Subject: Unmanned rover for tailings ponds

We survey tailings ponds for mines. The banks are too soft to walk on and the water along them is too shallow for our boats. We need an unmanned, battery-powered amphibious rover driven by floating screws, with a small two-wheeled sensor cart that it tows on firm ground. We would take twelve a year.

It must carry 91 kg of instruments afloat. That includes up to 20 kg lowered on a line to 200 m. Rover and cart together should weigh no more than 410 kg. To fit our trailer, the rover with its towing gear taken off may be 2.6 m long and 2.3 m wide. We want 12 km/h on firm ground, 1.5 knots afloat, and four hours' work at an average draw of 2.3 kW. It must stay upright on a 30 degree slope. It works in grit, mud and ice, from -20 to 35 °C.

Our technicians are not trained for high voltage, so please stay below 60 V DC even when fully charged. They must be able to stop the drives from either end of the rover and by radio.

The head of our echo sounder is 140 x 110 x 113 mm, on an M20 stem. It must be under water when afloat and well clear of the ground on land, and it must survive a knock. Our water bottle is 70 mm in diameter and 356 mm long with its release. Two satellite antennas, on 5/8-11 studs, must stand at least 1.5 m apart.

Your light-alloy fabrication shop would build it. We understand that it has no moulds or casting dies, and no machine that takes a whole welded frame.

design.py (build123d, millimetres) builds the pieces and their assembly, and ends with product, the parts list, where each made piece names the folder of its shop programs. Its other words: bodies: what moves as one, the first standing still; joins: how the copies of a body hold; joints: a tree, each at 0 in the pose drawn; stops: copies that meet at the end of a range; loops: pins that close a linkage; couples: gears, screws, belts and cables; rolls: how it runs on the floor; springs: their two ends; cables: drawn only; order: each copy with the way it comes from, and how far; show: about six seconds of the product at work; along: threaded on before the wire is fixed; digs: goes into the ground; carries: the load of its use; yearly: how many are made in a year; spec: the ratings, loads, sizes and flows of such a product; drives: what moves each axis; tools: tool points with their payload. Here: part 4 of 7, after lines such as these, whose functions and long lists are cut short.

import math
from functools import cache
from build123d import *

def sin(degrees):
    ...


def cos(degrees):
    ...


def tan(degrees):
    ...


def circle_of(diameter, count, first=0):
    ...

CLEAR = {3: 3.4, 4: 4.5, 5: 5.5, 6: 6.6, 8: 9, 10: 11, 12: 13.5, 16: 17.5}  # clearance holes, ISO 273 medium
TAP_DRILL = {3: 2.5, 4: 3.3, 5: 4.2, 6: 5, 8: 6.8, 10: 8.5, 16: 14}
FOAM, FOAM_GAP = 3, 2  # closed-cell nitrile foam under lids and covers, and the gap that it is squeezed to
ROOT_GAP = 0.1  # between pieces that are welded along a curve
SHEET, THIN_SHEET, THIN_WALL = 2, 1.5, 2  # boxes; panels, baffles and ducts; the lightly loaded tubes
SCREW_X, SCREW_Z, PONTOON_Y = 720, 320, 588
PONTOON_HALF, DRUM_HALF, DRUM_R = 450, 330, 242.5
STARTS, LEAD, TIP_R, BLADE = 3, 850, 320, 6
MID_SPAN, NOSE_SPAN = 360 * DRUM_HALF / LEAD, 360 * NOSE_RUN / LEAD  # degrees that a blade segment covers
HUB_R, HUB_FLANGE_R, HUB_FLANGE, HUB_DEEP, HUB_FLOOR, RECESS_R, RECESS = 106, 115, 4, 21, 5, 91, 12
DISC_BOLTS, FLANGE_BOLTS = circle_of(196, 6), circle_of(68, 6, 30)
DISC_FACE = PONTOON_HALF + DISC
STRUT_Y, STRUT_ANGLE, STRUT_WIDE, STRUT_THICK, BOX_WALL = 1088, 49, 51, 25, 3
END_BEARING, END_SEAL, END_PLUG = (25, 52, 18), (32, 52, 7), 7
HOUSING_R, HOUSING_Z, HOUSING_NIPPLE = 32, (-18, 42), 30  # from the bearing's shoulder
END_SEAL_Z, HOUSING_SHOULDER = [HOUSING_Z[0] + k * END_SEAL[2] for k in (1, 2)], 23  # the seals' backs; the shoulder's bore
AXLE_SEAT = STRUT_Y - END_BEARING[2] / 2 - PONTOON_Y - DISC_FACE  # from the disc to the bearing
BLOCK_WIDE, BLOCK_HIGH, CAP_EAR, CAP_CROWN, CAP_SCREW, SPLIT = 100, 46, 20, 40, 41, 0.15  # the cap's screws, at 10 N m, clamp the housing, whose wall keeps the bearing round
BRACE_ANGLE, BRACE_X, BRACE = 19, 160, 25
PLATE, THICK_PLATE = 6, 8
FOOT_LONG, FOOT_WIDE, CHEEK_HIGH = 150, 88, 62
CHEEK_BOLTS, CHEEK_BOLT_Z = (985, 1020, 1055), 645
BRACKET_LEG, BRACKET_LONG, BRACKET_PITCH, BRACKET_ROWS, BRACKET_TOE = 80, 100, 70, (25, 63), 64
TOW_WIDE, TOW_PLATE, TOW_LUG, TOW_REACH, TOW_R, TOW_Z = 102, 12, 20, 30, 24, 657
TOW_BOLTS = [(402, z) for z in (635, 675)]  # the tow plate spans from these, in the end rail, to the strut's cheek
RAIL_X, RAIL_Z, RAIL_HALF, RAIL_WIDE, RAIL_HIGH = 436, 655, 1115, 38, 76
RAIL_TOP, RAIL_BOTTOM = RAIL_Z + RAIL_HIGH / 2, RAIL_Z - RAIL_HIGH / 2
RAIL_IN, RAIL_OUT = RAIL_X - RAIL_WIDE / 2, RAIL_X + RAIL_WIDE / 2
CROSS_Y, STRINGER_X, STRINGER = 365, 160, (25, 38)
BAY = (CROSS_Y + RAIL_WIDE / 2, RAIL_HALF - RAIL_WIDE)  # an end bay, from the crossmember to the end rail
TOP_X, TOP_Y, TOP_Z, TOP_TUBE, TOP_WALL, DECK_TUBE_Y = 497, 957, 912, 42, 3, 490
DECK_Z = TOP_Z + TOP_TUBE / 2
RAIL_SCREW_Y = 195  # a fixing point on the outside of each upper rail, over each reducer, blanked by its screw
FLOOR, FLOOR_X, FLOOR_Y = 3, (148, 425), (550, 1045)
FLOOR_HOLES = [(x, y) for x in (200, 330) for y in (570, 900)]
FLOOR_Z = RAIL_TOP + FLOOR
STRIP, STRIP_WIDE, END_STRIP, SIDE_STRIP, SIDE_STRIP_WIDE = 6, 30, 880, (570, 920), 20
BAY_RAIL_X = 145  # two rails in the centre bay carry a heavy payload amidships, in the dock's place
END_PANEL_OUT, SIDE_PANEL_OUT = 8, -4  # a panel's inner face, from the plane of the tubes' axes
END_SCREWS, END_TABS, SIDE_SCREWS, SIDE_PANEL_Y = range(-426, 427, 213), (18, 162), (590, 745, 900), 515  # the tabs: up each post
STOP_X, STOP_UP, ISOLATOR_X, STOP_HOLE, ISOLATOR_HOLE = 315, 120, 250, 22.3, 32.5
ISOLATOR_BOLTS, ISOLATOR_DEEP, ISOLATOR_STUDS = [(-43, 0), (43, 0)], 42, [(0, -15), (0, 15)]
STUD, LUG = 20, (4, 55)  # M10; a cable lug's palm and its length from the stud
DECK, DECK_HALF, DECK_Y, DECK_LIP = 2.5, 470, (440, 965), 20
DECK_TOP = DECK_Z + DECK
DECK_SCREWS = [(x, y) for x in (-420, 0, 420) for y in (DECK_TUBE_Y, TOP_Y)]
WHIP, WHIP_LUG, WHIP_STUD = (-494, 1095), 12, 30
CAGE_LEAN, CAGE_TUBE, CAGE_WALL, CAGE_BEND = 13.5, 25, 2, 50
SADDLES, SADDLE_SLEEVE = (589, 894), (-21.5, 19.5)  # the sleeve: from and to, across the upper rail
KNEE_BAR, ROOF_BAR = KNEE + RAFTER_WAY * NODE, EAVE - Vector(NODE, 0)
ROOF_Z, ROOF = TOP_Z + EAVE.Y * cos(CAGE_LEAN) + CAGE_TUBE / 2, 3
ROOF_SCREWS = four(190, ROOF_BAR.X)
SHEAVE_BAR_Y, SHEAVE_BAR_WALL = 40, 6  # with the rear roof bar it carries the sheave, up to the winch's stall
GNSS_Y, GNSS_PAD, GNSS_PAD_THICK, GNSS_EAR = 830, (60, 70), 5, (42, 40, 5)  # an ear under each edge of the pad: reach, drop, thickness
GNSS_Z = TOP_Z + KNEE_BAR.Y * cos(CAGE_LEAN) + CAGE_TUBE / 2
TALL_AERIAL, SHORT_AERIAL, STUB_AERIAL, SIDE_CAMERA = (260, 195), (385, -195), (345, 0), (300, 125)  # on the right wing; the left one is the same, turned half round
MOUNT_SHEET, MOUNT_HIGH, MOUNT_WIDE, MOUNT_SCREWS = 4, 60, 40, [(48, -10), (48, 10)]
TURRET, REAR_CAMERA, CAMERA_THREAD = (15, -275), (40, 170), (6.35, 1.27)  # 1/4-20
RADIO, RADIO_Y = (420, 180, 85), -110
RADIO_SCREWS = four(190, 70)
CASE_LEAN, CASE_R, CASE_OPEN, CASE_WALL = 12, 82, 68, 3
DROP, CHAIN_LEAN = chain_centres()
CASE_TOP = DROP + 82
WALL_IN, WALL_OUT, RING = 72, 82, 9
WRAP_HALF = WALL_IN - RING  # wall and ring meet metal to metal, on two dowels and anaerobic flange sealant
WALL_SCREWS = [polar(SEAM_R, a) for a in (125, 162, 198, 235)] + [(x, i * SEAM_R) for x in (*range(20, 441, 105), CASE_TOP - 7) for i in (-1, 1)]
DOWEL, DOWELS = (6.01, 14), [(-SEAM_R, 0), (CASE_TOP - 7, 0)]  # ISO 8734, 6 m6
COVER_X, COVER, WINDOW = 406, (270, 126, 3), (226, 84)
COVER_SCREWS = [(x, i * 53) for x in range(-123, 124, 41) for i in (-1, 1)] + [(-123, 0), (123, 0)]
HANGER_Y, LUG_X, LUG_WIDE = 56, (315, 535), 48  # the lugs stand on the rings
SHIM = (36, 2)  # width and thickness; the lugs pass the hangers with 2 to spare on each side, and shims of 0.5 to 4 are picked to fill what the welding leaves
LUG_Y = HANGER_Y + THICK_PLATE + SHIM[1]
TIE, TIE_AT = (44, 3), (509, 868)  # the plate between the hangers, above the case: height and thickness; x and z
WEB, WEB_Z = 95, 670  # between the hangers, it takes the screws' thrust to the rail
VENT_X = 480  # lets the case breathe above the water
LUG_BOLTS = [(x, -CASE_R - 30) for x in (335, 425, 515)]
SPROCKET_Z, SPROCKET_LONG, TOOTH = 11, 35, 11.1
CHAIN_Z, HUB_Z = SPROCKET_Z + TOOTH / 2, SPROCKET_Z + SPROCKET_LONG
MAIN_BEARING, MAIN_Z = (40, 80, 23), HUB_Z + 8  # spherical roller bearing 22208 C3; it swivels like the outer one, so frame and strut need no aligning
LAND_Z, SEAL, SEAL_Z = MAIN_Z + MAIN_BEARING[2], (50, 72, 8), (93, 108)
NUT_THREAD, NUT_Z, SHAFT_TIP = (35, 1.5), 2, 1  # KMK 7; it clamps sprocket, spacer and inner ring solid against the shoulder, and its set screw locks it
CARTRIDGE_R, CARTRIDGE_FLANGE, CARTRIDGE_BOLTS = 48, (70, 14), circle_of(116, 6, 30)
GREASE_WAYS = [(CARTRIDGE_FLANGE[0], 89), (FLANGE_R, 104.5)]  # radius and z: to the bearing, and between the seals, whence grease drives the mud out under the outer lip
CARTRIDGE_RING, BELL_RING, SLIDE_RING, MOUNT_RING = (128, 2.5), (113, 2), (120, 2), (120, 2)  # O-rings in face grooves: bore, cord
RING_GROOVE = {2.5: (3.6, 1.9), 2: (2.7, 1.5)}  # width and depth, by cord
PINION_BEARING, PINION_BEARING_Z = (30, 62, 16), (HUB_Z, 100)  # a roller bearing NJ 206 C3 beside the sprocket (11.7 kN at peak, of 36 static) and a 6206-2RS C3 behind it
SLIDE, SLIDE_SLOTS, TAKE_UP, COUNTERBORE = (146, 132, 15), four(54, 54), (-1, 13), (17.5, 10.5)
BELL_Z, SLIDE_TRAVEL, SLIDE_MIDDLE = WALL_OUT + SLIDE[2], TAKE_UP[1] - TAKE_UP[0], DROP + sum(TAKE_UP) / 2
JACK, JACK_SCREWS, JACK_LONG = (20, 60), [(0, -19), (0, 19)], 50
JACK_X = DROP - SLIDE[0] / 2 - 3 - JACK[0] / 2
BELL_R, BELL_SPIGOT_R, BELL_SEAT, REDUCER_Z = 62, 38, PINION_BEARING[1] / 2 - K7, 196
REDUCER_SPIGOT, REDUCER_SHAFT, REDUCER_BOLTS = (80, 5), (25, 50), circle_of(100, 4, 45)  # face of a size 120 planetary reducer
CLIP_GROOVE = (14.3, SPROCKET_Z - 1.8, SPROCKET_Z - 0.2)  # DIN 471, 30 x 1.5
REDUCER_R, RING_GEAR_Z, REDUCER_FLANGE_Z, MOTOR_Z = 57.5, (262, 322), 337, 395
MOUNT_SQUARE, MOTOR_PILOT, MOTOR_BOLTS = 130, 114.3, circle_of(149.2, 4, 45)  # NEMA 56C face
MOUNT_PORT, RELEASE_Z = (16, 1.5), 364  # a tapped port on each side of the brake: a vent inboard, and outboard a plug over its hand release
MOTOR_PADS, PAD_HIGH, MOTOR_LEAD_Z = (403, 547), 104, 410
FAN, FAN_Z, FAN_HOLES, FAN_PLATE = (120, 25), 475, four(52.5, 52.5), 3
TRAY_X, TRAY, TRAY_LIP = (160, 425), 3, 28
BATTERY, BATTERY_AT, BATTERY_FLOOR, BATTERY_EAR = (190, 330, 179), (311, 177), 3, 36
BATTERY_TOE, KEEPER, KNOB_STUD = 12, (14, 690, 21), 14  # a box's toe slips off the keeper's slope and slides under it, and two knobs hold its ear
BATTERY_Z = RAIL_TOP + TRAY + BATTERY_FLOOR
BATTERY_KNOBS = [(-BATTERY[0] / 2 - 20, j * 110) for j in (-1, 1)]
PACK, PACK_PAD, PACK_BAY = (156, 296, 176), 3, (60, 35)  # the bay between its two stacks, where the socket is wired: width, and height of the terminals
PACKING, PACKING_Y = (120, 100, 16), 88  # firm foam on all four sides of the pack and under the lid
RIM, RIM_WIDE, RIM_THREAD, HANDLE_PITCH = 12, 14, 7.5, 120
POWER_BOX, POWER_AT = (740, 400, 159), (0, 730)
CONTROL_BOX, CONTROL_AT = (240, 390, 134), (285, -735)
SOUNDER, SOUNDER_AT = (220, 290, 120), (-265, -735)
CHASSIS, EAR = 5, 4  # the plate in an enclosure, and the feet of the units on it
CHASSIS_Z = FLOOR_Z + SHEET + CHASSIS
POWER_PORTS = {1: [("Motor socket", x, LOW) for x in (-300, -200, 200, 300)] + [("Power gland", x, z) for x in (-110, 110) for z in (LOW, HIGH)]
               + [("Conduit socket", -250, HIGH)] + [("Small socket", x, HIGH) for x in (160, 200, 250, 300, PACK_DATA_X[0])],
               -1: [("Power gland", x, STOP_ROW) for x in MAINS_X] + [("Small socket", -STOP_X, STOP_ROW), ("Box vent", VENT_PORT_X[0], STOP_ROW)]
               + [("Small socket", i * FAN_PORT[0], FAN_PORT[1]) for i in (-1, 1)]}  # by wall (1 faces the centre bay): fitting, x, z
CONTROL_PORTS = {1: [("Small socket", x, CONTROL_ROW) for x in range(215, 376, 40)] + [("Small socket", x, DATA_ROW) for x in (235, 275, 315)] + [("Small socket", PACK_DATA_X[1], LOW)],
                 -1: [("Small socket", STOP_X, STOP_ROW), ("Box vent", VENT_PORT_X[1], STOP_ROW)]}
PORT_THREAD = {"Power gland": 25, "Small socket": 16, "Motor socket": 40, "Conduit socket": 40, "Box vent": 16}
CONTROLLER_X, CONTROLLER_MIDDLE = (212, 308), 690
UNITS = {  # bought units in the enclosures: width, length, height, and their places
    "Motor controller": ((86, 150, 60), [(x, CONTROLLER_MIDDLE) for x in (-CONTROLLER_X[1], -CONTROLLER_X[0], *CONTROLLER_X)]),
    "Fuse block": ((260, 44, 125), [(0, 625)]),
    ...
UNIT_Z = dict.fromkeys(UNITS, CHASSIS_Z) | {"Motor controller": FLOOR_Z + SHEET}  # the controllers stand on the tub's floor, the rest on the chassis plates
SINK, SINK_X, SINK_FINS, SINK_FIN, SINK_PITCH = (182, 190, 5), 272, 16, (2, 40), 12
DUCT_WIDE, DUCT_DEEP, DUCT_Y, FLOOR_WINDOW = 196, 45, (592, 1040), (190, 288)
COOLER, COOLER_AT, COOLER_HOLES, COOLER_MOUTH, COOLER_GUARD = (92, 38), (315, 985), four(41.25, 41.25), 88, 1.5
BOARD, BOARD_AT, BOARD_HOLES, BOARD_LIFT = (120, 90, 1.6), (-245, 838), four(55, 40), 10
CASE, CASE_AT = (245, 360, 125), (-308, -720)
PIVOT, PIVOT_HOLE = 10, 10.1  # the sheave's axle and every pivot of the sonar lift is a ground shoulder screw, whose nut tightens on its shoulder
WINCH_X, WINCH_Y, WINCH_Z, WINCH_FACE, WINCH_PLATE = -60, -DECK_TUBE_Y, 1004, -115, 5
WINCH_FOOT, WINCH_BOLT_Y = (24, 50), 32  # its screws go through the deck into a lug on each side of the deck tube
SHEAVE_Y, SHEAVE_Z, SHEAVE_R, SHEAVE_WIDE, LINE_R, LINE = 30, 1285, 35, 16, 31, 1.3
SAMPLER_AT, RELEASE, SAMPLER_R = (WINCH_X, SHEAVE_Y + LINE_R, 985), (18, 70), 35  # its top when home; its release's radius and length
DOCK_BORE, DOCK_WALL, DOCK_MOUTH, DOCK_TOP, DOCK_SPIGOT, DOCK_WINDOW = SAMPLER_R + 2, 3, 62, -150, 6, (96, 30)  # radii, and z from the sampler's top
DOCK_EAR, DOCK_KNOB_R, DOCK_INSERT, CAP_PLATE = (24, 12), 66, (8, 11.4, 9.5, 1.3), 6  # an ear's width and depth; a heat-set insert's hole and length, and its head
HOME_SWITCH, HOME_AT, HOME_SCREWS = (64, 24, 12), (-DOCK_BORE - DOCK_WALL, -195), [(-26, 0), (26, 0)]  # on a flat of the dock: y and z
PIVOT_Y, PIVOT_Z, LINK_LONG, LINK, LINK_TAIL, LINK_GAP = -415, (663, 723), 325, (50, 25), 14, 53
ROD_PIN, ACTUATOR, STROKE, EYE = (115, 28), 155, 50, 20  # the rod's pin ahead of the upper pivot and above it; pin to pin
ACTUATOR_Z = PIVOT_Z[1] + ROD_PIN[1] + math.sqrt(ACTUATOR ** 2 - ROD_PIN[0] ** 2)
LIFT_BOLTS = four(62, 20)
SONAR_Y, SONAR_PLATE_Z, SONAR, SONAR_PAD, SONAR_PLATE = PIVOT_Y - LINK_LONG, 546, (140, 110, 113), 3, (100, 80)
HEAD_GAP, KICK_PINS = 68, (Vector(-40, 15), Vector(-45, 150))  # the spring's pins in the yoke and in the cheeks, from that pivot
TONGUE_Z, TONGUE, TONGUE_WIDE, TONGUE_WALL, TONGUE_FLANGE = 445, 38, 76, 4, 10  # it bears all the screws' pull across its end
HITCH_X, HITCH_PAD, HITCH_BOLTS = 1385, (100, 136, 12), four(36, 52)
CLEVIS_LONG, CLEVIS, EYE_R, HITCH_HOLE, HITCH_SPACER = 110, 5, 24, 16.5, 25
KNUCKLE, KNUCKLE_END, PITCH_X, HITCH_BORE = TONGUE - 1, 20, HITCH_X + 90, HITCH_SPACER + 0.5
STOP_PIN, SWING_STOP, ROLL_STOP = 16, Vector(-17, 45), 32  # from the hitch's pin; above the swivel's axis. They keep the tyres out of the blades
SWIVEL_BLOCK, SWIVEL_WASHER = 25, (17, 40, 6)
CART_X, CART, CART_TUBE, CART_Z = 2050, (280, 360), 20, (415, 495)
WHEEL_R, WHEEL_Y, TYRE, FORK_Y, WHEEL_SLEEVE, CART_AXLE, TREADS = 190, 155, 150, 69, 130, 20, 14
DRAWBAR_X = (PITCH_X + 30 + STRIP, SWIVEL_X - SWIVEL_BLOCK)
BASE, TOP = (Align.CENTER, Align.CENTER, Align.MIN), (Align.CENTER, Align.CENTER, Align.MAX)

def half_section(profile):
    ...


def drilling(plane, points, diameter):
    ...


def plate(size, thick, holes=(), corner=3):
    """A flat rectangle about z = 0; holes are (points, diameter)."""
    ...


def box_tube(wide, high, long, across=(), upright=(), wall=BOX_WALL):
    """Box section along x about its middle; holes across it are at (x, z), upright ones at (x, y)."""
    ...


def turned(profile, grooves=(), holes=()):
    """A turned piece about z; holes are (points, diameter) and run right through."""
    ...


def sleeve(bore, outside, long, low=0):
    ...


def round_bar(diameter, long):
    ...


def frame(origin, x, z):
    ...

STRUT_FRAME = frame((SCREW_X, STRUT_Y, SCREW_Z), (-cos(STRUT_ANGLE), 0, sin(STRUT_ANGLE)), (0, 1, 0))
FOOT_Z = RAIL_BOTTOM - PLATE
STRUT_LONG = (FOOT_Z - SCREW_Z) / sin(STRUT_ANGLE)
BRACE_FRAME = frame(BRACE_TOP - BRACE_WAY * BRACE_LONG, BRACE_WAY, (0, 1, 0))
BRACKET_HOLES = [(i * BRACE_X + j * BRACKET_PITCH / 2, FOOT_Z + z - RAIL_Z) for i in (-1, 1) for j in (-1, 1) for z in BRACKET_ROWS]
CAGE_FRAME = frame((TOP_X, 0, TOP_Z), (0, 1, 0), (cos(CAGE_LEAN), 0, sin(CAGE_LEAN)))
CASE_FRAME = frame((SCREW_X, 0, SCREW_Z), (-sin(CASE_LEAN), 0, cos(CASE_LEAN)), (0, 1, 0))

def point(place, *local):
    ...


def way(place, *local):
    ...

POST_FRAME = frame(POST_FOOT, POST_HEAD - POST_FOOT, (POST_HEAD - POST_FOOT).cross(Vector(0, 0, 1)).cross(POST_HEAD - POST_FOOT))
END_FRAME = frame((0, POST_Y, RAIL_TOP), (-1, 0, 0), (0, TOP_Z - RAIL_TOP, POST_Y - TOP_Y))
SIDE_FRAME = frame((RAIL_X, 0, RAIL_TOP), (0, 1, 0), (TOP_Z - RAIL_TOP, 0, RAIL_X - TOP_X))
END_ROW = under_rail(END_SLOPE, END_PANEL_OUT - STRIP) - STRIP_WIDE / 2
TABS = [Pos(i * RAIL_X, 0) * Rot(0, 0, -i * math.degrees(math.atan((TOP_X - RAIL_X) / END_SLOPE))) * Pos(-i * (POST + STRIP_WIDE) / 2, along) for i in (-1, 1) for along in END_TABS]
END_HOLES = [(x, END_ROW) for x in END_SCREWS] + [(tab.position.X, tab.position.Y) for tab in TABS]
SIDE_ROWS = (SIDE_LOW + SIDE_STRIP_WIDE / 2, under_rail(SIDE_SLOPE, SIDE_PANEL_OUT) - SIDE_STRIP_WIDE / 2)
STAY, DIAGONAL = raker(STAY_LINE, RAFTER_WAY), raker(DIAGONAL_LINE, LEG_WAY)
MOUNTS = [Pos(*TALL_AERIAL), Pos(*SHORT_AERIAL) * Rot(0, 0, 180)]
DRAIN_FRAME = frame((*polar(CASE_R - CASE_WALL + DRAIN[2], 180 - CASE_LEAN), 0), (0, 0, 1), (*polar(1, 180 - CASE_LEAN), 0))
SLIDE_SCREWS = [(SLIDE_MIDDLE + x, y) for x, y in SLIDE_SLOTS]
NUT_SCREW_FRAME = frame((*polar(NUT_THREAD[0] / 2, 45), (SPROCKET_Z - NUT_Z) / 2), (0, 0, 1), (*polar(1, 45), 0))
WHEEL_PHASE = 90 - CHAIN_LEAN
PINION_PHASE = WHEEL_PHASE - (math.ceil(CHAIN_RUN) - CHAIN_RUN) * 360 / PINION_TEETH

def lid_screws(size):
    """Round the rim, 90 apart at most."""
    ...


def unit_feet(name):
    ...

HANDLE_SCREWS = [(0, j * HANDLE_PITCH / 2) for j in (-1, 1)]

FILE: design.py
def make_actuator_rod():
    with BuildPart() as rod:
        revolve(half_section([(0, 44), (EYE / 2, 44), (EYE / 2, ACTUATOR + 11, 2), (0, ACTUATOR + 11)]), Axis.Z)
        extrude(drilling(Plane.XZ, [(0, ACTUATOR)], PIVOT_HOLE), amount=EYE, both=True, mode=Mode.SUBTRACT)
    return rod.part


# ==== Hitch and cart

HITCH_UP = (TONGUE_Z - SCREW_Z - (CASE_R + HITCH_PAD[2] + TONGUE_FLANGE) * sin(CASE_LEAN)) / cos(CASE_LEAN)  # up the case
HITCH_FRAME = CASE_FRAME * frame((HITCH_UP, CASE_R, 0), (1, 0, 0), (0, 1, 0))
TONGUE_X = (point(HITCH_FRAME, 0, 0, HITCH_PAD[2] + TONGUE_FLANGE).X, HITCH_X - 35)


def make_hitch_pad():
    return plate(HITCH_PAD[:2], HITCH_PAD[2], [(HITCH_BOLTS, 8)], corner=6)


def make_tongue_flange():
    return plate(HITCH_PAD[:2], TONGUE_FLANGE, [(HITCH_BOLTS, CLEAR[8])], corner=6)


def make_tongue():
    long = TONGUE_X[1] - TONGUE_X[0]
    with BuildPart() as tongue:
        with BuildSketch(Plane.YZ.offset(-TONGUE)):
            Rectangle(TONGUE_WIDE, TONGUE)
            Rectangle(TONGUE_WIDE - 2 * TONGUE_WALL, TONGUE - 2 * TONGUE_WALL, mode=Mode.SUBTRACT)
        extrude(amount=long + TONGUE)
        split(bisect_by=Plane((0, 0, 0), z_dir=(cos(CASE_LEAN), 0, sin(CASE_LEAN))))
    return tongue.part


SWING_STOPS = [(SWING_STOP.X, j * SWING_STOP.Y) for j in (-1, 1)]


def make_clevis_plate():
    """About the hitch's pin."""
    half = [(-CLEVIS_LONG, TONGUE_WIDE / 2 - 7), (SWING_STOP.X - 14, SWING_STOP.Y + 15), (SWING_STOP.X + 12, SWING_STOP.Y + 15), (EYE_R, 16)]
    with BuildPart() as clevis:
        with BuildSketch() as outline:
            Polygon(*[(x, -y) for x, y in half], *half[::-1], align=None)
            fillet(outline.vertices(), 10)
            for points, diameter in (([(0, 0)], HITCH_HOLE), (SWING_STOPS, STOP_PIN + 2 * ROOT_GAP)):
                with Locations(*points):
                    Circle(diameter / 2, mode=Mode.SUBTRACT)
        extrude(amount=CLEVIS / 2, both=True)
    return clevis.part


def make_swing_stop():
    return round_bar(STOP_PIN, TONGUE + 2 * CLEVIS)


def make_hitch_knuckle():
    """About the hitch's pin."""
    with BuildPart() as knuckle:
        with BuildSketch(Plane.YZ.offset(-KNUCKLE_END)):
            Rectangle(KNUCKLE, KNUCKLE)
        extrude(amount=PITCH_X - HITCH_X + 2 * KNUCKLE_END)
        for plane, x in ((Plane.XY, 0), (Plane.XZ, PITCH_X - HITCH_X)):
            extrude(drilling(plane, [(x, 0)], HITCH_BORE), amount=KNUCKLE, both=True, mode=Mode.SUBTRACT)
    return knuckle.part


def make_hitch_spacer():
    return sleeve(HITCH_HOLE, HITCH_SPACER, TONGUE, -TONGUE / 2)


def make_drawbar_eye():
    """One on each side of the drawbar."""
    with BuildPart() as eye:
        with BuildSketch():
            Circle(EYE_R)
            Polygon((0, -EYE_R), (CLEVIS_LONG, -12), (CLEVIS_LONG, 12), (0, EYE_R), align=None)
            Circle(HITCH_HOLE / 2, mode=Mode.SUBTRACT)
        extrude(amount=CLEVIS / 2, both=True)
    return eye.part


def make_swivel_block():
    return plate((TONGUE, TONGUE), SWIVEL_BLOCK, [([(0, 0)], 16)], corner=0)


def make_swivel_boss():
    return sleeve(HITCH_BORE, TONGUE, KNUCKLE, -KNUCKLE / 2)


def make_swivel_washer():
    return sleeve(*SWIVEL_WASHER)


def make_roll_stop():
    return round_bar(STOP_PIN, 3 * STRIP)


def make_drawbar_cap():
    return plate((TONGUE, TONGUE), STRIP, corner=0)


def make_drawbar():
    return box_tube(TONGUE, TONGUE, DRAWBAR_X[1] - DRAWBAR_X[0])


def make_cart_nose():
    swivel = TONGUE_Z - sum(CART_Z) / 2
    return plate((100, CART_Z[1] - CART_Z[0] + CART_TUBE), STRIP, [([(0, swivel)], TONGUE + 2 * ROOT_GAP), ([(0, swivel + ROLL_STOP)], STOP_PIN + 2 * ROOT_GAP)])


def make_cart_rail():
    return box_tube(CART_TUBE, CART_TUBE, CART[0], wall=THIN_WALL)


def make_cart_crossbar():
    return box_tube(CART_TUBE, CART_TUBE, CART[1] - 2 * CART_TUBE, wall=THIN_WALL)


def make_cart_post():
    return box_tube(CART_TUBE, CART_TUBE, CART_Z[1] - CART_Z[0] - CART_TUBE, wall=THIN_WALL)


def make_cart_deck():
    with BuildPart() as top:
        with BuildSketch():
            RectangleRounded(CART[0] - 8, CART[1] - 8, 4)
            with GridLocations(200, 110, 2, 3):
                SlotOverall(40, 10, rotation=90, mode=Mode.SUBTRACT)  # for straps
        extrude(amount=SHEET / 2, both=True)
    return top.part


def make_cart_fork():
    """About the axle, x along the drawbar and y up."""
    half, top = CART[0] / 2 - CART_TUBE, CART_Z[0] - WHEEL_R + CART_TUBE / 2
    with BuildPart() as fork:
        with BuildSketch():
            Polygon((-24, 0), (24, 0), (half, top - 30), (half, top), (-half, top), (-half, top - 30), align=None)
            Circle(24)
            Circle(CART_AXLE / 2 + 0.1, mode=Mode.SUBTRACT)
            with Locations((0, top - 75)):
                Circle(45, mode=Mode.SUBTRACT)
        extrude(amount=PLATE / 2, both=True)
    return fork.part


AXLE_HALF = FORK_Y + PLATE / 2 + WHEEL_SLEEVE


def make_cart_axle():
    with BuildPart() as axle:
        Cylinder(CART_AXLE / 2, 2 * AXLE_HALF - 1)
        for side in (-1, 1):
            for diameter, deep in ((8, 20), (TAP_DRILL[8], 23)):
                extrude(drilling(Plane.XY.offset(side * (AXLE_HALF - 0.5)), [(0, 0)], diameter), amount=-side * deep, mode=Mode.SUBTRACT)
    return axle.part


def make_cart_washer():
    return sleeve(8.4, 30, 1.5)


def make_wheel_sleeve():
    low = FORK_Y + PLATE / 2 - WHEEL_Y
    return turned([(CART_AXLE / 2 + 0.05, low), (14, low), (14, -30), (18, -30), (18, 30), (14, 30), (14, low + WHEEL_SLEEVE), (CART_AXLE / 2 + 0.05, low + WHEEL_SLEEVE)])


def make_wheel_rim():
    half = [(14.05, 40), (25, 40, 2), (25, 4), (66, 4), (72, 44), (82, 46), (82, 42), (76, 40)]
    return turned([*half, *[(p[0], -p[1], *p[2:]) for p in half[::-1]], (14.05, -30.1), (18.05, -30.1), (18.05, 30.1), (14.05, 30.1)])


def make_tyre():
    with BuildPart() as tyre:
        with BuildSketch(Plane.XZ):
            with Locations(((82 + WHEEL_R - 14) / 2, 0)):
                RectangleRounded(WHEEL_R - 14 - 82, TYRE, 30)
                RectangleRounded(WHEEL_R - 26 - 82, TYRE - 12, 24, mode=Mode.SUBTRACT)
            with Locations((81, 0)):
                Rectangle(10, 80)
        revolve(axis=Axis.Z)
        for side in (-1, 1):
            with Locations(*[Rot(0, 0, 360 * (k + side / 4) / TREADS) * Pos(0, 0, side * 5) for k in range(TREADS)]):
                with Locations((WHEEL_R - 0.5, 0, side * 28)):
                    Box(20, 28, 56, align=(Align.MAX, Align.CENTER, Align.CENTER))  # lugs
    return tyre.part


# ==== Standard fasteners, all A4 stainless. Every nut is self-locking, and every screw in a tapped hole in metal is set with medium threadlocker, which seals it too

SHOULDER_THREAD = 13
FLATS = {5: 8, 6: 10, 8: 13, 10: 16, 12: 18, 16: 24}
HEX_HEAD, NYLOC = {6: 4, 8: 5.3, 10: 6.4, 16: 10}, {5: 6.2, 6: 7, 8: 9.2, 10: 11.4, 12: 14.4, 16: 19.6}
CAP_HEAD, BUTTON_HEAD = {3: 5.5, 4: 7, 5: 8.5, 6: 10, 8: 13, 10: 16}, {4: 7.6, 5: 9.5, 6: 10.5, 8: 14}


@cache
def fastener(designation):
    standard, size = designation.split()
    d, *long = (float(figure) for figure in size.lstrip("M").split("x"))
    with BuildPart() as piece:
        if standard in ("ISO4017", "ISO7040"):
            with BuildSketch():
                RegularPolygon(FLATS[d] / 2, 6, major_radius=False)
            extrude(amount=HEX_HEAD[d] if long else 0.72 * NYLOC[d])
        elif standard == "ISO4762":
            Cylinder(CAP_HEAD[d] / 2, d, align=BASE)
        elif standard == "ISO7379":
            revolve(half_section([(0, -long[0] - SHOULDER_THREAD), (d / 2, -long[0] - SHOULDER_THREAD, 0.6), (d / 2, -long[0]), (PIVOT / 2 - 0.015, -long[0]), (PIVOT / 2 - 0.015, 0), (8, 0), (8, 7, 0.5), (0, 7)]), Axis.Z)
        elif standard == "ISO4026":
            Cylinder(d / 2, long[0], align=TOP)
        elif standard == "TAPPING":
            revolve(half_section([(0, -long[0]), (0.1 * d, -long[0]), (d / 2, 0.8 * d - long[0]), (d / 2, 0), (0.95 * d, 0), (0.95 * d, 0.48 * d), (0.62 * d, 0.83 * d), (0, 0.83 * d)]), Axis.Z)
            return piece.part
        else:
            radius = BUTTON_HEAD[d] / 2
            revolve(half_section([(0, 0), (radius, 0), (radius, 0.15 * d), (0.45 * radius, 0.55 * d), (0, 0.55 * d)]), Axis.Z)
        if standard in ("ISO4026", "ISO4762", "ISO7379", "ISO7380"):
            with BuildSketch(Plane.XY.offset(piece.part.bounding_box().max.Z)):
                RegularPolygon(0.3 * d, 6, major_radius=False)
            extrude(amount=-0.4 * d, mode=Mode.SUBTRACT)
        if not long:
            Cylinder(0.45 * FLATS[d], NYLOC[d], align=BASE)
            Cylinder(d / 2, NYLOC[d], align=BASE, mode=Mode.SUBTRACT)
        elif standard != "ISO4026":
            Cylinder(d / 2, long[0], align=TOP)
    return piece.part


# ==== Where the pieces stand

CORNERS = {"front left": (-1, -1), "rear left": (-1, 1), "rear right": (1, 1), "front right": (1, -1)}
HANDS = (-1, 1, -1, 1)  # of the blades, by corner; 1 is right-handed
BLADE_PHASES = (45, 0, 0, 60)
FLIP, HALF_TURN = Rot(180, 0, 0), Rot(0, 0, 180)


def reflected(place, sx, sy, even):
    """The twin's place across the rover's middle planes; even is the axis along which the piece is symmetric."""
    twin = lambda v, axis=None: Vector(sx * v.X, sy * v.Y, v.Z) * (sx * sy if axis == even else 1)
    return frame(twin(place.position), twin(way(place, 1, 0, 0), "x"), twin(way(place, 0, 0, 1), "z"))


def corners(*places, even="y"):
    return [reflected(place, sx, sy, even) for sx, sy in CORNERS.values() for place in places]


def sides(*places, even="y"):
    return [reflected(place, sx, 1, even) for sx in (-1, 1) for place in places]


def ends(*places):
    return [turn * place for turn in (HALF_TURN, Pos()) for place in places]


def on(places, *steps):
    return [place * step for place in places for step in steps]


def spots(points, z=0, turn=Pos()):
    return [Pos(x, y, z) * turn for x, y in points]


def up(z):
    return Pos(0, 0, z)


def lengthwise(*origin):
    """x along the rover, z up."""
    return frame(origin, (0, 1, 0), (0, 0, 1))


def facing_right(*origin):
    """x along the rover, y up."""
    return frame(origin, (0, 1, 0), (1, 0, 0))


def facing_front(*origin):
    """x across the rover, y up."""
    return frame(origin, (1, 0, 0), (0, -1, 0))


PLACES, FASTENERS = {}, {}


def screws(name, designation, places):
    PLACES[name], FASTENERS[name] = places, designation


def bolts(name, designation, places, grip):
    """Each with a lock nut on the far side."""
    screws(name + " bolt", designation, places)
    screws(name + " nut", "ISO7040 " + designation.split()[1].split("x")[0], on(places, up(-grip) * FLIP))


# ---- Pontoons
SHAFT_FRAME = CASE_FRAME * Rot(0, 0, WHEEL_PHASE)
PONTOONS = corners(SHAFT_FRAME * up(PONTOON_Y))
PONTOON_ENDS = on(PONTOONS, FLIP, Pos())
INNER_ENDS, OUTER_ENDS = PONTOON_ENDS[::2], PONTOON_ENDS[1::2]
END_SEAT = DISC_FACE + AXLE_SEAT


def blades(hand, along, turn):
    starts = [pontoon * Rot(0, 0, phase + 360 * k / STARTS) for pontoon, its_hand, phase in zip(PONTOONS, HANDS, BLADE_PHASES) if its_hand == hand for k in range(STARTS)]
    return on(starts, *[end * up(along) * Rot(0, 0, hand * turn) for end in (FLIP, Pos())])


PLACES |= {
    "Drum": PONTOONS,
    "Baffle": PONTOONS,
    "Seam ring": on(PONTOON_ENDS, up(DRUM_HALF)),
    "Cone": on(PONTOON_ENDS, up(PONTOON_HALF - HUB_FLANGE) * FLIP),
    "Hub": on(PONTOON_ENDS, up(PONTOON_HALF)),
    "Right-hand blade": blades(1, DRUM_HALF / 2, MID_SPAN / 2),
    "Left-hand blade": blades(-1, DRUM_HALF / 2, MID_SPAN / 2),
    "Right-hand blade end": blades(1, DRUM_HALF, MID_SPAN),
    "Left-hand blade end": blades(-1, DRUM_HALF, MID_SPAN),
    "Test plug": on(PONTOON_ENDS, up(PONTOON_HALF - RECESS)),
    "End disc": on(PONTOON_ENDS, up(PONTOON_HALF)),
    "Stub axle": on(OUTER_ENDS, up(DISC_FACE)),
    "End bearing inner": on(OUTER_ENDS, up(END_SEAT)),
    "End bearing outer": on(OUTER_ENDS, up(END_SEAT)),
    "Axle washer": on(OUTER_ENDS, up(END_SEAT + END_BEARING[2])),
}

screws("Inner disc bolt", "ISO4017 M8x20", on(INNER_ENDS, *spots(DISC_BOLTS, DISC_FACE)))
screws("Outer disc screw", "ISO4762 M8x20", on(OUTER_ENDS, *spots(DISC_BOLTS, DISC_FACE)))
screws("Drive flange screw", "ISO4762 M10x20", on(INNER_ENDS, *spots(FLANGE_BOLTS, PONTOON_HALF, FLIP)))
screws("Axle flange screw", "ISO4762 M10x20", on(OUTER_ENDS, *spots(FLANGE_BOLTS, PONTOON_HALF, FLIP)))
screws("Axle bolt", "ISO4017 M10x20", on(PLACES["Axle washer"], up(2.5)))

# ---- Outer supports
FOOT_Y, BRACKET_Y = RAIL_HALF - FOOT_LONG / 2, RAIL_HALF + PLATE
TOW_Y = RAIL_HALF + TOW_PLATE + TOW_REACH
HOUSINGS = corners(STRUT_FRAME * up(-END_BEARING[2] / 2))
RADIAL = Rot(0, 90, 0)  # z along x
BRACKETS = corners(Pos(BRACE_X, BRACKET_Y, FOOT_Z) * HALF_TURN, even="x")
SHACKLES = [Pos(sx * RAIL_X, sy * TOW_Y, TOW_Z - 0.75) for sx, sy in CORNERS.values()]
PLACES |= {
    "Strut": corners(STRUT_FRAME, even="z"),
    "Brace": corners(BRACE_FRAME, even="z"),
    "Bearing block": corners(STRUT_FRAME),
    "Bearing cap": corners(STRUT_FRAME),
    "Bearing housing": HOUSINGS,
    "End seal": on(HOUSINGS, *[up(z) * FLIP for z in END_SEAL_Z]),
    "Bearing plug": on(HOUSINGS, up(HOUSING_Z[1])),
    "Strut foot": corners(Pos(RAIL_IN + FOOT_WIDE / 2, FOOT_Y, FOOT_Z + PLATE / 2)),
    "Strut cheek": corners(facing_right(RAIL_OUT + PLATE / 2, FOOT_Y, RAIL_BOTTOM + CHEEK_HIGH / 2), even="z"),
    "Strut gusset": corners(STRUT_FRAME * Pos(STRUT_LONG - PLATE / 2 / tan(STRUT_ANGLE), 0, -STRUT_THICK / 2) * Rot(-90, 0, 0), even="z"),
    "Brace foot": corners(Pos(BRACE_X, BRACKET_Y - BRACKET_TOE + 20, FOOT_Z - PLATE / 2), even="x"),
    "Brace bracket": BRACKETS,
    "Tow plate": corners(facing_front(RAIL_X, RAIL_HALF + TOW_PLATE / 2, (FOOT_Z + RAIL_TOP) / 2), even="z"),
    "Tow sleeve": ends(*[facing_front(i * x, RAIL_HALF - RAIL_WIDE / 2, z) for i in (-1, 1) for x, z in TOW_BOLTS]),
    "Tow lug": corners(facing_right(RAIL_X, TOW_Y, TOW_Z)),
    "Shackle": SHACKLES,
    "Shackle pin": on(SHACKLES, Rot(0, 90, 0)),
}
screws("Cap screw", "ISO4762 M8x35", corners(*[STRUT_FRAME * Pos(-CAP_EAR, i * CAP_SCREW, 0) * Rot(0, -90, 0) for i in (-1, 1)]))
screws("Tow screw", "ISO4762 M10x35", corners(*[facing_front(x, RAIL_HALF + TOW_PLATE, z) * FLIP for x, z in TOW_BOLTS]))
bolts("Strut", "ISO4017 M10x60", corners(*[facing_right(RAIL_OUT + PLATE, y, CHEEK_BOLT_Z) for y in CHEEK_BOLTS]), PLATE + RAIL_WIDE)
bolts("Bracket", "ISO4017 M8x55", on(BRACKETS, *[facing_front(i * BRACKET_PITCH / 2, 0, z) for i in (-1, 1) for z in BRACKET_ROWS]), PLATE + RAIL_WIDE)
bolts("Brace", "ISO4017 M8x25", on(BRACKETS, *spots([(i * BRACKET_PITCH / 2, BRACKET_TOE) for i in (-1, 1)], -PLATE, FLIP)), 2 * PLATE)

# ---- Frame and panels
POSTS, END_FRAMES, DECKS = corners(POST_FRAME), ends(END_FRAME), ends(up(DECK_Z))
STOPS, ISOLATOR = on(END_FRAMES, Pos(STOP_X, STOP_UP, END_PANEL_OUT)), END_FRAME * Pos(-ISOLATOR_X, STOP_UP, END_PANEL_OUT)
WHIP_FOOT = [Pos(*WHIP, RAIL_TOP)]
COOLERS, FLOOR_SPOTS = sides(Pos(*COOLER_AT, FLOOR_Z)), corners(*spots(FLOOR_HOLES, FLOOR_Z))
PLACES |= {
    "Side rail": sides(lengthwise(RAIL_X, 0, RAIL_Z)),
    "End rail": ends(Pos(0, RAIL_HALF - RAIL_WIDE / 2, RAIL_Z)),
    "Front crossmember": [Pos(0, -CROSS_Y, RAIL_Z)],
    "Rear crossmember": [Pos(0, CROSS_Y, RAIL_Z)],
    "Large rail sleeve": corners(*[facing_right(RAIL_X, y, CHEEK_BOLT_Z) for y in CHEEK_BOLTS]),
    "Small rail sleeve": ends(*[facing_front(x, RAIL_HALF - RAIL_WIDE / 2, RAIL_Z + z) for x, z in BRACKET_HOLES]) + [facing_front(x, -CROSS_Y, RAIL_Z + z) for x, z in LIFT_BOLTS],
    "Stringer": corners(lengthwise(STRINGER_X, sum(BAY) / 2, RAIL_TOP - STRINGER[1] / 2)),
    "Bay rail": [lengthwise(i * BAY_RAIL_X, 0, RAIL_TOP - STRINGER[1] / 2) for i in (-1, 1)],
    "Bay floor": corners(Pos(sum(FLOOR_X) / 2, sum(FLOOR_Y) / 2, RAIL_TOP + FLOOR / 2), even="z"),
    "Cooler duct": sides(Pos(SINK_X, DUCT_Y[0], RAIL_TOP - DUCT_DEEP), even="x"),
    "Cooler nut": on(COOLERS, *spots(COOLER_HOLES)),
    "Sounder nut": FLOOR_SPOTS[:len(FLOOR_HOLES)],
    "Floor nut": FLOOR_SPOTS[len(FLOOR_HOLES):],
    "Battery tray": sides(Pos(TRAY_X[0], 0, RAIL_TOP)),
    "Right-hand post": POSTS[::2],
    "Left-hand post": POSTS[1::2],
    "Hanger": corners(facing_front(RAIL_OUT, HANGER_Y, RAIL_TOP), even="z"),
    "Hanger web": sides(Pos(RAIL_OUT + WEB / 2, 0, WEB_Z)),
    "Hanger tie": sides(facing_right(TIE_AT[0], 0, TIE_AT[1])),
    "Upper side rail": ends(frame((TOP_X, 0, TOP_Z), (0, -1, 0), (0, 0, 1))),
    "Upper end rail": ends(Pos(0, TOP_Y, TOP_Z)),
    "Deck tube": ends(Pos(0, DECK_TUBE_Y, TOP_Z)),
    "Whip lug": [Pos(-RAIL_OUT - 32, WHIP[1], RAIL_TOP - WHIP_LUG / 2)],
    "End strip": on(END_FRAMES, Pos(0, END_ROW, END_PANEL_OUT - STRIP / 2)),
    "Panel tab": on(END_FRAMES, *[tab * up(END_PANEL_OUT - STRIP / 2) for tab in TABS]),
    "Side strip": corners(*[SIDE_FRAME * Pos(sum(SIDE_STRIP) / 2, row, SIDE_PANEL_OUT - STRIP / 2) for row in SIDE_ROWS], even="z"),
    "Deck nut": on(DECKS, *spots(DECK_SCREWS)),
    "Rail nut": corners(facing_right(TOP_X + TOP_TUBE / 2, RAIL_SCREW_Y, TOP_Z)),
    "Winch lug": [Pos(WINCH_FACE - sum(WINCH_FOOT) / 2, WINCH_Y, DECK_Z - THICK_PLATE / 2) * turn * Pos(0, WINCH_BOLT_Y, 0) for turn in (HALF_TURN, Pos())],
    "Front panel": [END_FRAMES[0] * up(END_PANEL_OUT)],
    "Rear panel": [END_FRAMES[1] * up(END_PANEL_OUT)],
    "Side panel": corners(SIDE_FRAME * up(SIDE_PANEL_OUT + THIN_SHEET / 2), even="z"),
    "Front deck": DECKS[:1],
    "Rear deck": DECKS[1:],
    "Stop button": on(STOPS, up(THIN_SHEET)),
    "Stop contacts": STOPS,
    "Isolator knob": [ISOLATOR * up(THIN_SHEET)],
    "Isolator": [ISOLATOR],
    "Cable lug": on([ISOLATOR], *spots(ISOLATOR_STUDS, -ISOLATOR_DEEP, FLIP)),
    "Whip spring": WHIP_FOOT,
    "Whip": WHIP_FOOT,
    "Flag": WHIP_FOOT,
}
screws("Whip nut", "ISO7040 M12", on(WHIP_FOOT, up(-WHIP_LUG) * FLIP))
screws("Stud nut", "ISO7040 M10", on(PLACES["Cable lug"], up(LUG[0])))
bolts("Isolator", "ISO7380 M5x16", on([ISOLATOR], *spots(ISOLATOR_BOLTS, THIN_SHEET + PLATE)), THIN_SHEET + PLATE)
screws("End panel screw", "ISO7380 M5x8", on(END_FRAMES, *spots(END_HOLES, END_PANEL_OUT + THIN_SHEET)))
screws("Side panel screw", "ISO7380 M5x8", corners(*on([SIDE_FRAME], *spots([(y, row) for y in SIDE_SCREWS for row in SIDE_ROWS], SIDE_PANEL_OUT + THIN_SHEET))))
screws("Deck screw", "ISO7380 M5x16", on(DECKS, *spots(DECK_SCREWS, DECK)))
screws("Rail screw", "ISO4762 M5x12", PLACES["Rail nut"])

# ---- Cage and what it carries
SADDLE_FRAMES = corners(*[CAGE_FRAME * Pos(y, 0, 0) * Rot(-90, 0, 0) for y in SADDLES])
ON_ROOF = up(ROOF_Z + ROOF)
AERIAL_MOUNTS = ends(*on([ON_ROOF], *MOUNTS))
ON_MOUNTS = on(AERIAL_MOUNTS, up(MOUNT_HIGH))
STUB_AERIALS = sides(ON_ROOF * Pos(*STUB_AERIAL))
NAVIGATION = ends(Pos(0, GNSS_Y, GNSS_Z + GNSS_PAD_THICK))
TURRETS = [ON_ROOF * Pos(*TURRET)]
CAMERAS = ends(Pos(*SIDE_CAMERA, ROOF_Z) * Rot(0, 0, -90) * FLIP) + [Pos(*REAR_CAMERA, ROOF_Z) * FLIP]  # hanging
RADIO_FRAME = [Pos(0, RADIO_Y, ROOF_Z)]
PLACES |= {
    "Hoop": sides(CAGE_FRAME, even="z"),
    "Saddle": SADDLE_FRAMES,
    "Saddle sleeve": SADDLE_FRAMES,
    "Stay": corners(CAGE_FRAME * STAY[0], even="z"),
    "Diagonal": corners(CAGE_FRAME * DIAGONAL[0], even="z"),
    "Knee bar": ends(Pos(0, KNEE_BAR.X, GNSS_Z - CAGE_TUBE / 2)),
    "Roof bar": ends(Pos(0, ROOF_BAR.X, ROOF_Z - CAGE_TUBE / 2)),
    "Sheave bar": [Pos(0, SHEAVE_BAR_Y, ROOF_Z - CAGE_TUBE / 2)],
    "Antenna pad": on(NAVIGATION, Pos(0, -14, -GNSS_PAD_THICK / 2)),
    "Antenna ear": ends(*[facing_right(i * (GNSS_PAD[0] - GNSS_EAR[2]) / 2, KNEE_BAR.X, GNSS_Z - CAGE_TUBE / 2) for i in (-1, 1)]),
    "Roof wing": ends(up(ROOF_Z)),
    "Roof plate": [up(ROOF_Z)],
    "Roof nut": spots(ROOF_SCREWS, ROOF_Z),
    "Aerial mount": AERIAL_MOUNTS,
    "Tall aerial": ON_MOUNTS[::2],
    "Short aerial": ON_MOUNTS[1::2],
    "Stub aerial": STUB_AERIALS,
    "Aerial nut": on(ON_MOUNTS, up(-MOUNT_SHEET) * FLIP) + on(STUB_AERIALS, up(-ROOF) * FLIP),
    "Navigation antenna": NAVIGATION,
    "Navigation bumper": NAVIGATION,
    "Navigation radome": NAVIGATION,
    "Navigation bolt": on(NAVIGATION, up(-GNSS_PAD_THICK) * FLIP),
    "Turret camera": TURRETS,
    "Turret lens": TURRETS,
    "Small camera": CAMERAS,
    "Small lens": CAMERAS,
    "Camera screw": on(TURRETS + CAMERAS, up(-ROOF) * FLIP),
    "Radio": RADIO_FRAME,
}
screws("Saddle bolt", "ISO4017 M8x55", on(SADDLE_FRAMES, up(SADDLE_SLEEVE[0]) * FLIP))
screws("Roof screw", "ISO7380 M5x16", on([ON_ROOF], *spots(ROOF_SCREWS)))
screws("Radio screw", "ISO7380 M5x12", on(RADIO_FRAME, *spots(RADIO_SCREWS, ROOF)))
bolts("Aerial mount", "ISO4762 M5x16", on(AERIAL_MOUNTS, *spots(MOUNT_SCREWS, MOUNT_SHEET)), MOUNT_SHEET + ROOF)

# ---- Drives
MOTOR_FRAME = CASE_FRAME * Pos(DROP, 0, 0)
FAN_FRAME = MOTOR_FRAME * frame((PAD_HIGH + FAN_PLATE, 0, FAN_Z), (0, 0, 1), (1, 0, 0))
COVER_FRAME = CASE_FRAME * frame((COVER_X, CASE_R + THICK_PLATE, 0), (1, 0, 0), (0, 1, 0))
VENTS = sides(CASE_FRAME * frame((VENT_X, -CASE_R, 0), (1, 0, 0), (0, -1, 0)))
CASES, SHAFTS, MOTORS, FANS = corners(CASE_FRAME), corners(SHAFT_FRAME), corners(MOTOR_FRAME), corners(FAN_FRAME)
PINIONS = corners(MOTOR_FRAME * Rot(0, 0, PINION_PHASE))
JACKS = on(CASES, Pos(JACK_X, 0, WALL_OUT + JACK[0] / 2))
DRAINS = sides(CASE_FRAME * DRAIN_FRAME)
PLACES |= {
    "Case wrap": sides(CASE_FRAME, even="z"),
    "Case top": sides(CASE_FRAME * frame((CASE_TOP - CASE_WALL / 2, 0, 0), (0, 1, 0), (1, 0, 0))),
    "Case ring": on(CASES, up(WRAP_HALF + RING / 2)),
    "Case lug": corners(CASE_FRAME * Pos(sum(LUG_X) / 2, -CASE_R - LUG_WIDE / 2, LUG_Y), even="z"),
    "Hanger shim": corners(CASE_FRAME * Pos(sum(LUG_X) / 2, LUG_BOLTS[0][1], HANGER_Y + (THICK_PLATE + SHIM[1]) / 2)),
    "Case vent": VENTS,
    "Case vent nut": on(VENTS, up(-CASE_WALL) * FLIP),
    "Cover frame": sides(COVER_FRAME * up(-THICK_PLATE / 2)),
    "Cover gasket": sides(COVER_FRAME * up(FOAM_GAP / 2)),
    "Case cover": sides(COVER_FRAME * up(FOAM_GAP + COVER[2] / 2)),
    "Drain boss": DRAINS,
    "Drain plug": DRAINS,
    "Dowel": on(CASES, *spots(DOWELS, WRAP_HALF)),
    "Case wall": on(CASES, up((WALL_IN + WALL_OUT) / 2)),
    "Cartridge": CASES,
    "Cartridge ring": on(CASES, up(WALL_OUT + RING_GROOVE[CARTRIDGE_RING[1]][1] / 2)),
    "Main bearing outer": on(CASES, up(MAIN_Z)),
    "Main bearing inner": on(SHAFTS, up(MAIN_Z)),
    "Bore clip": on(CASES, up(MAIN_Z)),
    "Bearing spacer": SHAFTS,
    "Grease nipple": [place for case, housing in zip(CASES, HOUSINGS)
                      for place in (*[case * Pos(radius, 0, z) * RADIAL for radius, z in GREASE_WAYS], housing * Pos(HOUSING_R, 0, HOUSING_NIPPLE) * RADIAL)],
    "Shaft seal": on(CASES, *map(up, SEAL_Z)),
    "Screw shaft": SHAFTS,
    "Wheel key": on(SHAFTS, Pos(), HALF_TURN),
    "Chain wheel": on(SHAFTS, up(SPROCKET_Z)),
    "Shaft nut": on(SHAFTS, up(NUT_Z)),
    "Nut set screw": on(SHAFTS, up(NUT_Z) * NUT_SCREW_FRAME),
    "Chain": corners(CASE_FRAME * up(CHAIN_Z), even="z"),
    "Slide plate": on(MOTORS, up(WALL_OUT)),
    "Slide ring": on(MOTORS, up(WALL_OUT + RING_GROOVE[SLIDE_RING[1]][1] / 2)),
    "Slide washer": on(CASES, *spots(SLIDE_SCREWS, BELL_Z)),
    "Jack block": JACKS,
    "Jack nut": on(JACKS, RADIAL * FLIP * up(JACK[0] / 2)),
    "Bell housing": MOTORS,
    "Bell ring": on(MOTORS, *[up(face + inward * RING_GROOVE[BELL_RING[1]][1] / 2) for face, inward in ((BELL_Z, 1), (REDUCER_Z, -1))]),
    "Roller bearing inner": on(PINIONS, up(PINION_BEARING_Z[0])),
    "Roller bearing outer": on(PINIONS, up(PINION_BEARING_Z[0])),
    "Pinion bearing inner": on(PINIONS, up(PINION_BEARING_Z[1])),
    "Pinion bearing outer": on(PINIONS, up(PINION_BEARING_Z[1])),
    "Pinion shaft": PINIONS,
    "Pinion key": on(PINIONS, Pos(), HALF_TURN),
    "Chain pinion": on(PINIONS, up(SPROCKET_Z)),
    "Circlip": on(PINIONS, up(CLIP_GROOVE[2])),
    "Reducer case": MOTORS,
    "Reducer ring gear": MOTORS,
    "Reducer output": PINIONS,
    "Reducer input": MOTORS,
    "Motor mount": on(MOTORS, up(REDUCER_FLANGE_Z)),
    "Mount ring": on(MOTORS, *[up(face + inward * RING_GROOVE[MOUNT_RING[1]][1] / 2) for face, inward in ((REDUCER_FLANGE_Z, 1), (MOTOR_Z, -1))]),
    "Brake plug": corners(MOTOR_FRAME * facing_front(0, MOUNT_SQUARE / 2, RELEASE_Z) * FLIP),
    "Brake vent": corners(MOTOR_FRAME * facing_front(0, -MOUNT_SQUARE / 2, RELEASE_Z)),
    "Motor front bell": corners(MOTOR_FRAME, even="x"),
    "Motor stator": MOTORS,
    "Motor rear bell": MOTORS,
    "Motor rotor": MOTORS,
    "Motor brake": corners(MOTOR_FRAME, even="x"),
    "Motor encoder": MOTORS,
    "Motor screw": on(MOTORS, *spots(MOTOR_BOLTS, RING_GEAR_Z[1], FLIP)),
    "Fan plate": on(FANS, up(-FAN_PLATE / 2)),
    "Fan": FANS,
    "Fan hood": on(FANS, up(FAN[1])),
}
bolts("Hanger", "ISO4017 M10x35", corners(*on([CASE_FRAME], *spots(LUG_BOLTS, LUG_Y + THICK_PLATE / 2))), 2 * THICK_PLATE + SHIM[1])
screws("Cover screw", "ISO7380 M5x12", sides(*on([COVER_FRAME], *spots(COVER_SCREWS, FOAM_GAP + COVER[2]))))
screws("Wall screw", "ISO4762 M5x20", on(CASES, *spots(WALL_SCREWS, WALL_OUT)))
screws("Cartridge screw", "ISO4762 M8x25", on(CASES, *spots(CARTRIDGE_BOLTS, WALL_OUT + CARTRIDGE_FLANGE[1])))
screws("Slide screw", "ISO4762 M8x30", on(PLACES["Slide washer"], up(1.6)))
screws("Block screw", "ISO4762 M8x30", on(JACKS, *spots(JACK_SCREWS, JACK[0] / 2)))
screws("Jack screw", f"ISO4026 M8x{JACK_LONG}", on(JACKS, RADIAL * FLIP * up(JACK_LONG + JACK_X - DROP + SLIDE[0] / 2)))
screws("Reducer screw", "ISO4762 M10x120", on(MOTORS, *spots(REDUCER_BOLTS, WALL_OUT + COUNTERBORE[1], FLIP)))
screws("Fan plate bolt", "ISO4762 M6x12", on(FANS, *spots([(z - FAN_Z, 0) for z in MOTOR_PADS])))
screws("Hood screw", "TAPPING 4.2x38", on(FANS, *spots(FAN_HOLES, -FAN_PLATE, FLIP)))

# ---- Batteries and enclosures
BATTERIES = corners(Pos(*BATTERY_AT, BATTERY_Z))
POWER, CONTROL = [Pos(*POWER_AT, FLOOR_Z)], [Pos(*CONTROL_AT, FLOOR_Z)]
BATTERY_LIDS = on(BATTERIES, up(BATTERY[2] + RIM + FOAM_GAP))
BATTERY_PORTS = on(BATTERIES, *[turn * facing_right(BATTERY[0] / 2, 0, BATTERY[2] / 2) for turn in (HALF_TURN, Pos())])
BOARD_FRAME = [Pos(*BOARD_AT, CHASSIS_Z + BOARD_LIFT)]


def ports(fitting):
    """On the power enclosure first, then on the control enclosure."""
    places = []
    for box, at, walls in ((POWER_BOX, POWER_AT, POWER_PORTS), (CONTROL_BOX, CONTROL_AT, CONTROL_PORTS)):
        for wall, row in walls.items():
            outward = -wall * math.copysign(1, at[1])
            places += [frame((x, at[1] + outward * box[1] / 2, z), (1, 0, 0), (0, outward, 0)) for its_fitting, x, z in row if its_fitting == fitting]
    return places


for name, size, boxes in (("Battery", BATTERY, BATTERIES), ("Power", POWER_BOX, POWER), ("Control", CONTROL_BOX, CONTROL)):
    PLACES |= {name + " rim": on(boxes, up(size[2] + RIM / 2)),
               name + " gasket": on(boxes, up(size[2] + RIM + FOAM_GAP / 2)),
               name + " lid": on(boxes, up(size[2] + RIM + FOAM_GAP + SHEET / 2))}
    screws(name + " lid screw", "ISO7380 M4x10", on(PLACES[name + " lid"], *spots(lid_screws(size), SHEET / 2)))
for name in PORT_THREAD:
    PLACES |= {name: ports(name), name + " nut": on(ports(name), up(-SHEET) * FLIP)}
SOCKETS = {name: name.replace("socket", "plug") for name in PORT_THREAD if "socket" in name}
PLACES |= {plug: ports(name) for name, plug in SOCKETS.items()}
PACKING_X, PACKING_END = ((side - PACKING[2]) / 2 - SHEET for side in BATTERY[:2])
CUSHIONS = [turn * place for turn in (HALF_TURN, Pos()) for place in (*[Pos(PACKING_X, j * PACKING_Y, BATTERY[2] / 2) * Rot(0, 90, 0) for j in (-1, 1)], Pos(0, PACKING_END, BATTERY[2] / 2) * Rot(90, 0, 0))]
CUSHIONS += [turn * Pos(0, PACKING_Y, BATTERY[2] + RIM + FOAM_GAP - PACKING[2] / 2) for turn in (HALF_TURN, Pos())]
PLACES |= {name: spots(points, UNIT_Z[name]) for name, (_, points) in UNITS.items()}
PLACES |= {
    "Battery floor": on(BATTERIES, up(-BATTERY_FLOOR / 2)),
    "Battery wall": on(BATTERIES, *[turn * up(BATTERY[2] / 2) for turn in (HALF_TURN, Pos())]),
    "Battery pad": on(BATTERIES, up(PACK_PAD / 2)),
    "Cell pack": on(BATTERIES, up(PACK_PAD)),
    "Pack cushion": on(BATTERIES, *CUSHIONS),
    "Battery socket": BATTERY_PORTS[::2],
    "Battery socket nut": on(BATTERY_PORTS[::2], up(-SHEET) * FLIP),
    "Battery plug": [frame(port.position, (0, 1, 0), way(port, 0, 0, 1)) for port in BATTERY_PORTS[::2]],
    "Battery vent": BATTERY_PORTS[1::2],
    "Battery vent nut": on(BATTERY_PORTS[1::2], up(-SHEET) * FLIP),
    "Battery keeper": sides(facing_front(TRAY_X[1] - TRAY - KEEPER[0], 0, BATTERY_Z + 0.5), even="z"),
    "Tray boss": on(BATTERIES, *spots(BATTERY_KNOBS, RAIL_TOP - BATTERY_Z)),
    "Battery handle": on(BATTERY_LIDS, up(SHEET)),
    "Battery knob": on(BATTERIES, *spots(BATTERY_KNOBS)),
    "Power tub": POWER,
    "Power chassis": on(POWER, up(SHEET + CHASSIS / 2)),
    "Heat sink": sides(facing_front(SINK_X, CONTROLLER_MIDDLE, FLOOR_Z), even="z"),
    "Cooler fan": COOLERS,
    "Control tub": CONTROL,
    "Control chassis": on(CONTROL, up(SHEET + CHASSIS / 2)),
    "Stop board": BOARD_FRAME,
    "Board standoff": on(BOARD_FRAME, *spots(BOARD_HOLES, -BOARD_LIFT)),
    "Sounder": [Pos(*SOUNDER_AT, FLOOR_Z)],
}
screws("Handle screw", "ISO7380 M6x12", on(BATTERY_LIDS, *spots(HANDLE_SCREWS, 0, FLIP)))
screws("Unit screw", "ISO4762 M4x8", [place for name in UNITS if UNIT_Z[name] == CHASSIS_Z for place in on(PLACES[name], *spots(unit_feet(name), EAR))])
screws("Controller screw", "ISO4762 M4x12", on(PLACES["Motor controller"], *spots(unit_feet("Motor controller"), EAR)))
screws("Cooler screw", "ISO4762 M4x50", on(PLACES["Cooler nut"], up(COOLER[1])))
screws("Board screw", "ISO4762 M3x6", on(BOARD_FRAME, *spots(BOARD_HOLES, BOARD[2])))
screws("Sounder bolt", "ISO4762 M6x20", on(PLACES["Sounder nut"], up(PLATE)))
screws("Floor bolt", "ISO4762 M6x16", on(PLACES["Floor nut"], up(SHEET)))

# ---- Payloads
PAYLOAD = [Pos(*CASE_AT, DECK_TOP)]
WINCH, SPOOL = [facing_right(WINCH_FACE, WINCH_Y, WINCH_Z)], [facing_right(WINCH_X, WINCH_Y, WINCH_Z)]
SHEAVE = [facing_right(WINCH_X, SHEAVE_Y, SHEAVE_Z)]
DOCK = [Pos(*SAMPLER_AT)]
HOME = on(DOCK, facing_front(0, *HOME_AT))
DOCK_INSERTS = on(DOCK, *spots(circle_of(2 * DOCK_KNOB_R, 2, 90), DOCK_TOP - DOCK_SPIGOT))
LIFT_WIDE, HEAD_WIDE = LINK_GAP + 2 * PLATE, HEAD_GAP + 2 * PLATE
HEAD = facing_right(0, SONAR_Y, PIVOT_Z[0])
KICK_WAY = way(HEAD, *(KICK_PINS[1] - KICK_PINS[0]).normalized())
ACTUATOR_PIN, ROD_EYE = Vector(0, PIVOT_Y, ACTUATOR_Z), Vector(0, PIVOT_Y - ROD_PIN[0], PIVOT_Z[1] + ROD_PIN[1])
STROKE_WAY = (ROD_EYE - ACTUATOR_PIN).normalized()
